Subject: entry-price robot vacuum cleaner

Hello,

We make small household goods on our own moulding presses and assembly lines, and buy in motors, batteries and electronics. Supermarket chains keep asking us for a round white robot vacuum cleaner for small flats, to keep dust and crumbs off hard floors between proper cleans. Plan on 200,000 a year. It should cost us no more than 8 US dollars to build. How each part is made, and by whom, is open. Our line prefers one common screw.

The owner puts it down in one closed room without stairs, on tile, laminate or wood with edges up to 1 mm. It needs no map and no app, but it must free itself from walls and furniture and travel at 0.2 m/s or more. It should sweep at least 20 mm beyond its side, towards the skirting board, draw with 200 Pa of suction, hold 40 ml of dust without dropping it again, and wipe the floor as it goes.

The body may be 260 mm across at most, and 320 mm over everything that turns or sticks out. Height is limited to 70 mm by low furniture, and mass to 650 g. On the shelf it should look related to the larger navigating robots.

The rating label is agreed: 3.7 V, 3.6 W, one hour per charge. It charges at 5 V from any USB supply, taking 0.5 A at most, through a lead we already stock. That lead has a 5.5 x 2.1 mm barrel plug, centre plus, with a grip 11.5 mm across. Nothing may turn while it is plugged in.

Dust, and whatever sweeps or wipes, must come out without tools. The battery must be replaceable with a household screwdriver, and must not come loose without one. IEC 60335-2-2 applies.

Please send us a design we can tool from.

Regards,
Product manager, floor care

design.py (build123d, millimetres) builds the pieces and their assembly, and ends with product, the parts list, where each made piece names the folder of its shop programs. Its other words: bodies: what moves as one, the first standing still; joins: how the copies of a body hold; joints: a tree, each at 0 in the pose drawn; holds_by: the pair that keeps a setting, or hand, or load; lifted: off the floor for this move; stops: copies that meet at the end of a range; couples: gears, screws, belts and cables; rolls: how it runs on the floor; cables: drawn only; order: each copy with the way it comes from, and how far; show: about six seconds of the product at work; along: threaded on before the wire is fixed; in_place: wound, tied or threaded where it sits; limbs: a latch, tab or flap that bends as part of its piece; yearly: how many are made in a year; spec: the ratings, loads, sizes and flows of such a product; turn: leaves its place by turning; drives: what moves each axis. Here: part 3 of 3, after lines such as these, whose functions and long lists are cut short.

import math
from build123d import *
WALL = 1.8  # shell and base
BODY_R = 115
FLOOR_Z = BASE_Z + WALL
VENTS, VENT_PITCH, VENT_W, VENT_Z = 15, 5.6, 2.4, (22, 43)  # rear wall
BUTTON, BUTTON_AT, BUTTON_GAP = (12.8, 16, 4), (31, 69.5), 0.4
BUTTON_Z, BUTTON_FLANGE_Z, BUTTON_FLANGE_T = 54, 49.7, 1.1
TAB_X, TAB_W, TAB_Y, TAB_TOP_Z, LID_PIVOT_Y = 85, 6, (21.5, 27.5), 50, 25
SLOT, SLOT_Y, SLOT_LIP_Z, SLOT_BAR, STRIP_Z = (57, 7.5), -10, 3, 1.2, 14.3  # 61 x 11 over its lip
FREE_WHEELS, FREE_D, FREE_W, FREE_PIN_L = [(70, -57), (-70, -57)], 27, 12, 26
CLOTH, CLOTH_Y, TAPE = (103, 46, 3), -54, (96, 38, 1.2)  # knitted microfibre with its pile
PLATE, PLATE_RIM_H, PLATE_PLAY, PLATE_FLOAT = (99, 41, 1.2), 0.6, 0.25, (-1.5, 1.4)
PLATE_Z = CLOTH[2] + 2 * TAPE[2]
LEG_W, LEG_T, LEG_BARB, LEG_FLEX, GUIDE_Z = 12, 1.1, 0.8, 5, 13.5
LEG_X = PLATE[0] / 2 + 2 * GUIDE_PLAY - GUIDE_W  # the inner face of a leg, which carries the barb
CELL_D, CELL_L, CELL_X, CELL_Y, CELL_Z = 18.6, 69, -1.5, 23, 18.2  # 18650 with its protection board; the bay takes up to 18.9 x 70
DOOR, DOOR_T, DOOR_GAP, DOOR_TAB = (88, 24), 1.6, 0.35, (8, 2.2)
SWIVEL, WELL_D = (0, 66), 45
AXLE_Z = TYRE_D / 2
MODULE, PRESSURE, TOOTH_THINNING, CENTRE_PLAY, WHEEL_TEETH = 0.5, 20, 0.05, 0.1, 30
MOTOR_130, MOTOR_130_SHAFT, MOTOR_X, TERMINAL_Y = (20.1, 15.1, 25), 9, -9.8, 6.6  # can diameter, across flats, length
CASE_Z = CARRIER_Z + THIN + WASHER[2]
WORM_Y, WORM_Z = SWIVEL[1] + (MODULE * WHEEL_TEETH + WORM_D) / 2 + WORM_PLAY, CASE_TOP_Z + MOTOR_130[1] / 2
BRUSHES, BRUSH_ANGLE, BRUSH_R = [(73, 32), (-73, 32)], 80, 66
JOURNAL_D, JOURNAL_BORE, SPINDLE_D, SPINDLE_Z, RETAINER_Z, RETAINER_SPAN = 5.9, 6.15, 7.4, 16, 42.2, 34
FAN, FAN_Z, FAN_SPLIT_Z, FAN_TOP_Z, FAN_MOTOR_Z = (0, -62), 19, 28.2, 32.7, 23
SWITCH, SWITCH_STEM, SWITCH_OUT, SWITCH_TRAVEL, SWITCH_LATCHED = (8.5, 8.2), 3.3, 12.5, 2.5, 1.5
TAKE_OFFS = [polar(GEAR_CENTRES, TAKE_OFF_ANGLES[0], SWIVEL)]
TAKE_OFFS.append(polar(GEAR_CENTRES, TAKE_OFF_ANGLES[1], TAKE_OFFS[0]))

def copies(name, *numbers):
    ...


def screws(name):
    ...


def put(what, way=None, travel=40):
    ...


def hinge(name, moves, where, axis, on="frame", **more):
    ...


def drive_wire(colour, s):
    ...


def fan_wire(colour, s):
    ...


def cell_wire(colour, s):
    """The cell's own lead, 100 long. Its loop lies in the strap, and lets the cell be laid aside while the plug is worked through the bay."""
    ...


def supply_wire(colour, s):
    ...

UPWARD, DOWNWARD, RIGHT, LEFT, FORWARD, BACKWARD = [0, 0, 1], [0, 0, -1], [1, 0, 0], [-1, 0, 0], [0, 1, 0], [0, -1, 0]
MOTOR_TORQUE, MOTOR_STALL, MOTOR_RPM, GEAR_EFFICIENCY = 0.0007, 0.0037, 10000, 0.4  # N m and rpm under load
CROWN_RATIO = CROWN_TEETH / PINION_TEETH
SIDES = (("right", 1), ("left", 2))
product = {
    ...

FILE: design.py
    # The lid's snap and the brushes' are undone by hand: the lid tips up on its two tabs and pulls out, and the tray and filter lift out.
    # Plugs hold by their friction lock
    "joins": [
        ["Turret cap-1", "Top shell-1", "snap"], ["Lid-1", "Top shell-1", "snap"], ["Button-1", "Power switch stem-1", "press"],
        ["Lid seal-1", "Lid-1", "glue"], ["Duct seal-1", "Dust tray-1", "glue"], ["Fan seal-1", "Dust tray-1", "glue"], ["Filter-1", "Filter frame-1", "glue"],
        ["Impeller-1", "Fan motor shaft-1", "press"], ["Worm-1", "Drive motor shaft-1", "press"],
        ["Worm wheel-1", "Upright shaft-1", "press"], ["Pinion-1", "Upright shaft-1", "press"], ["Crown gear-1", "Axle-1", "press"],
        *[join for n in (1, 2) for join in (
            [f"Drive wheel-{n}", "Axle-1", "press"], [f"Tyre-{n}", f"Drive wheel-{n}", "press"], [f"Gear pin-{n}", "Gear case-1", "press"],
            [f"Wheel pin-{n}", "Base-1", "snap"], [f"Brush hub-{n}", f"Brush pulley-{n}", "snap"],
            [f"Motor socket-{n}", "Board-1", "solder"], [f"Motor plug-{n}", f"Motor socket-{n}", "press"])],
        *[[f"Brush hub-{k // 3 + 1}", f"Bristle tuft-{k + 1}", "overmould"] for k in range(6)],
        *[[name, "Board-1", "solder"] for name in ("Power switch-1", "Charging socket-1", "Cell socket-1")], ["Cell plug-1", "Cell socket-1", "press"],
        ["Lead socket-1", "Cell strap-1", "snap"], ["Cell plug-2", "Lead socket-1", "press"], ["Cell pad-1", "Battery door-1", "glue"],
        ["Hook tape-1", "Cloth plate-1", "glue"], ["Loop tape-1", "Cloth-1", "sew"],
    ],
    # Bump and go: the pinion drives the wheels at 0.24 m/s, and tries to turn the carrier with 6.9 N mm for each newton of pull. The
    # tyres' grip holds it straight up to 0.8 N on a dusty floor and 1.4 N on a clean one; the running drag is 0.3 N, of which the
    # floating cloth has 0.06. When the body is stopped one tyre slips, and the carrier walks round until it finds a free direction.
    # It swivels on the upright shaft, whose friction turns it the same way; only the thrust washer resists, with 3.4 N mm at most.
    "joints": [
        hinge("upright shaft", "upright shaft", [*SWIVEL, WORM_Z], UPWARD),
        hinge("swivel", "carrier", [*SWIVEL, CASE_Z], UPWARD, on="upright shaft"),
        hinge("drive axle", "axle", [*SWIVEL, AXLE_Z], LEFT, on="carrier"),
        hinge("drive motor", "worm", [MOTOR_X, WORM_Y, WORM_Z], RIGHT),
        *[hinge(f"{side} take-off", f"{side} take-off", [*TAKE_OFFS[n - 1], WORM_Z], UPWARD) for side, n in SIDES],
        *[hinge(f"{side} brush", f"{side} brush", [*BRUSHES[n - 1], SPINDLE_Z], UPWARD) for side, n in SIDES],
        *[hinge(f"{side} wheel", f"{side} wheel", [*FREE_WHEELS[n - 1], FREE_D / 2], LEFT) for side, n in SIDES],
        hinge("impeller", "impeller", [*FAN, FAN_MOTOR_Z], UPWARD),
        {"name": "cloth float", "type": "slide", "on": "frame", "moves": "cloth", "at": [0, CLOTH_Y, GUIDE_Z], "axis": UPWARD, "range": list(PLATE_FLOAT),
         "holds_by": "load", "lifted": True},
        {"name": "button", "type": "slide", "on": "frame", "moves": "button", "at": [*BUTTON_AT, BUTTON_Z], "axis": DOWNWARD, "range": [0, SWITCH_TRAVEL],
         "holds_by": ["Power switch-1", "Power switch stem-1"]},
    ],
    "limbs": [{"name": f"{side} cloth leg", "of": "Cloth plate-1", "at": [s * (LEG_X + LEG_T / 2), 0, PLATE_Z + PLATE[2]], "axis": [0, s, 0], "range": [0, LEG_FLEX],
               "box": [[s * LEG_X - 2, -LEG_W, PLATE_Z + PLATE[2]], [s * LEG_X + 2, LEG_W, 2 * GUIDE_Z]]} for side, s in (("right", 1), ("left", -1))],
    "stops": [{"joint": "cloth float", "at": end, "between": [part, "Base-1"]} for end, part in zip(PLATE_FLOAT, ("right cloth leg", "Cloth plate-1"))],
    "couples": [
        {"follows": "drive axle", "drive": "swivel", "ratio": 1 / CROWN_RATIO, "between": ["Crown gear-1", "Pinion-1"]},
        {"follows": "drive motor", "drive": "upright shaft", "ratio": WHEEL_TEETH, "between": ["Worm-1", "Worm wheel-1"]},
        {"follows": "right take-off", "drive": "upright shaft", "ratio": -1, "between": ["Take-off gear-1", "Worm wheel-1"]},
        {"follows": "left take-off", "drive": "right take-off", "ratio": -1, "between": ["Take-off gear-2", "Take-off gear-1"]},
        *[{"follows": f"{side} brush", "drive": f"{side} take-off", "between": [f"Brush pulley-{n}", f"Take-off gear-{n}"], "belt": f"Belt-{n}"} for side, n in SIDES],
    ],
    "drives": [
        {"joint": "upright shaft", "by": ["Drive motor-1", "Drive motor shaft-1"], "rated": MOTOR_TORQUE * WHEEL_TEETH * GEAR_EFFICIENCY,
         "peak": MOTOR_STALL * WHEEL_TEETH * GEAR_EFFICIENCY, "speed": 6 * MOTOR_RPM / WHEEL_TEETH},
        {"joint": "impeller", "by": ["Fan motor-1", "Fan motor shaft-1"], "rated": 0.0008, "peak": 0.004, "speed": 6 * 9000},
    ],
    "rolls": {"along": FORWARD, "driven_by": "drive axle",
              "wheels": [["drive axle", "Tyre-1", "Tyre-2"], ["right wheel", "Free wheel-1"], ["left wheel", "Free wheel-2"]]},
    # Rails: VIN, 5 V 0.4 A, from the charging socket through a resettable fuse of 0.6 A and a diode to the charger, with a 5 V
    # suppressor against a wrong adapter; VBAT, 3.7 V, 1 A running and 2.3 A at the start, from the cell by three wires (plus, minus,
    # thermistor) through the in-line socket, then a resettable fuse of 1.5 A. The drive motor (0.45 A, 1.35 A stalled behind its fuse)
    # and the fan motor (0.45 A, 1.2 A) each have a two-wire lead and a fuse that holds 0.6 A and trips at 1.2 A. The button's switch
    # feeds a voltage monitor, which turns on one transistor that grounds both motors: so the button is the stop, and the robot also
    # stops by itself at 3.1 V and stays off below 3.5 V. The motors' return runs through the socket's break contact, so nothing turns
    # while a plug is in. The two lamps glow through the white shell. There is no brake or encoder.
    "cables": [drive_wire("red", -1), drive_wire("blue", 1), fan_wire("yellow", -1), fan_wire("green", 1),
               *[lead(colour, s) for lead in (cell_wire, supply_wire) for colour, s in (("red", -1), ("black", 0), ("white", 1))]],
    "order": [
        put("Base-1"),
        *[step for n in (1, 2) for step in (
            {"group": f"free wheel {n}", "steps": [put(f"Free wheel-{n}"), put(f"Wheel pin-{n}", RIGHT, 25)]}, put(f"@free wheel {n}", DOWNWARD))],
        put("Inlet duct-1", UPWARD), put(screws("strip"), UPWARD),
        put("Cell strap-1", UPWARD), put(screws("strap"), UPWARD), put("Lead socket-1", UPWARD, 15), put("Cloth plate-1", DOWNWARD, 20),
        # every press goes home against a shoulder or the floor of a blind bore; bores, thrust washer and teeth get silicone grease for plastics
        {"group": "axle", "steps": [put("Axle-1"), put("Crown gear-1", LEFT, 25), put("Drive wheel-1", RIGHT, 10), put("Drive wheel-2", LEFT, 10),
                                    put("Tyre-1", RIGHT, 10), put("Tyre-2", LEFT, 10)]},
        {"group": "upright shaft", "steps": [put("Upright shaft-1"), put("Pinion-1", DOWNWARD, 10)]},
        {"group": "drive unit", "steps": [
            put("Gear case-1"), put(copies("Gear pin", 1, 2), UPWARD, 10), put("Thrust washer-1", DOWNWARD, 10), put("Carrier-1", DOWNWARD, 15),
            put("@upright shaft", DOWNWARD), put("Worm wheel-1", UPWARD, 15), put("@axle", DOWNWARD, 25), put("Carrier cover-1", DOWNWARD, 15), put(screws("carrier"), DOWNWARD, 15)]},
        put("@drive unit", UPWARD, 45),
        {"group": "drive motor", "steps": [put(["Drive motor-1", "Drive motor shaft-1"]), put("Worm-1", RIGHT, 12)]},
        put("@drive motor", UPWARD, 20),
        put("Take-off gear-1", UPWARD, 20), put("Take-off gear-2", UPWARD, 20), put("Gear cover-1", UPWARD, 25), put(screws("case"), UPWARD),
        put(copies("Brush pulley", 1, 2), UPWARD),
        *[{"put": [f"Belt-{n}"], "in_place": "wound"} for n in (1, 2)],  # endless: stretched by a tenth and dropped from above over both open pulleys

        put(copies("Pulley retainer", 1, 2), UPWARD, 15), put(screws("retainer"), UPWARD),
        {"group": "fan", "steps": [put("Fan housing-1"), put(["Fan motor-1", "Fan motor shaft-1"], DOWNWARD, 20), put(copies("Motor screw", 1, 2), UPWARD, 15), put("Impeller-1", UPWARD, 15)]},
        put("@fan", UPWARD), put("Fan cover-1", UPWARD, 15), put(screws("fan"), UPWARD),
        {"group": "board", "steps": [put("Board-1"), put(["Power switch-1", "Power switch stem-1"], UPWARD, 10),
                                     put(["Charging socket-1", "Cell socket-1", *copies("Motor socket", 1, 2)], UPWARD, 10)]},
        put("@board", UPWARD, 15), put(screws("board"), UPWARD), put(["Cell plug-1", *copies("Motor plug", 1, 2)], UPWARD, 10), put("Button-1", UPWARD, 10),
        put("Cell plug-2", DOWNWARD, 35), put("Cell-1", DOWNWARD, 30),
        {"group": "door", "steps": [put("Battery door-1"), put("Cell pad-1", UPWARD, 10)]},
        {"put": ["@door"], "turn": {"at": [-DOOR[0] / 2, CELL_Y, FLOOR_Z], "axis": FORWARD, "angle": 10}, "path": [[3, 0, -0.5], [0, 0, -20]]},
        put(screws("door"), DOWNWARD, 20),
        {"group": "shell", "steps": [put("Top shell-1"), put("Turret cap-1", UPWARD, 15)]},
        put("@shell", UPWARD, 45), put(screws("shell"), DOWNWARD, 50),
        {"group": "filter", "steps": [put("Filter frame-1"), put("Filter-1", DOWNWARD, 10)]},
        {"group": "tray", "steps": [put("Dust tray-1"), put(["Duct seal-1", "Fan seal-1"], DOWNWARD, 20), put("@filter", UPWARD, 20)]},
        put("@tray", UPWARD, 45),
        {"group": "lid", "steps": [put("Lid-1"), put("Lid seal-1", DOWNWARD, 15)]},
        {"put": ["@lid"], "turn": {"at": [0, LID_PIVOT_Y, TAB_TOP_Z], "axis": LEFT, "angle": 10}, "path": [[0, -4, 0.7], [0, 0, 30]]},
        *[step for n in (1, 2) for step in (
            {"group": f"brush {n}", "steps": [put(copies("Bristle tuft", *range(3 * n - 2, 3 * n + 1))), put(f"Brush hub-{n}", UPWARD, 15)]},  # moulded round them
            put(f"@brush {n}", DOWNWARD, 15))],
        {"group": "cloth", "steps": [put(["Hook tape-1", "Loop tape-1"]), put("Cloth-1", DOWNWARD, 10)]},
        put("@cloth", DOWNWARD, 15),
    ],
    "show": [
        {"move": {"button": SWITCH_TRAVEL}, "seconds": 0.3},
        {"move": {"button": SWITCH_LATCHED}, "seconds": 0.2},
        {"move": {"upright shaft": -1800, "swivel": 1800, "impeller": 3600}, "seconds": 2.5, "steady": True},
        {"move": {"upright shaft": -2160, "impeller": 5760}, "seconds": 1.5, "steady": True},
        {"move": {"upright shaft": -3240, "swivel": 2880, "impeller": 7920}, "seconds": 1.5, "steady": True},
    ],
    # The fan draws about 1.6 l/s: 3.9 m/s at the slot's mouth, 5 to 6 m/s up the duct and chimney, and 0.4 m/s through the filter.
    "spec": {"grams": 500, "volts": 3.7, "watts": 3.6, "run_hours": 1, "size": [256, 230, 60],
             "flows": [{"of": "air", "bar": 0.002, "in": [10, SLOT_Y + 2, SLOT_LIP_Z + 0.5], "out": [0, WALL / 2 - BODY_R, sum(VENT_Z) / 2], "bore": 2}]},
}
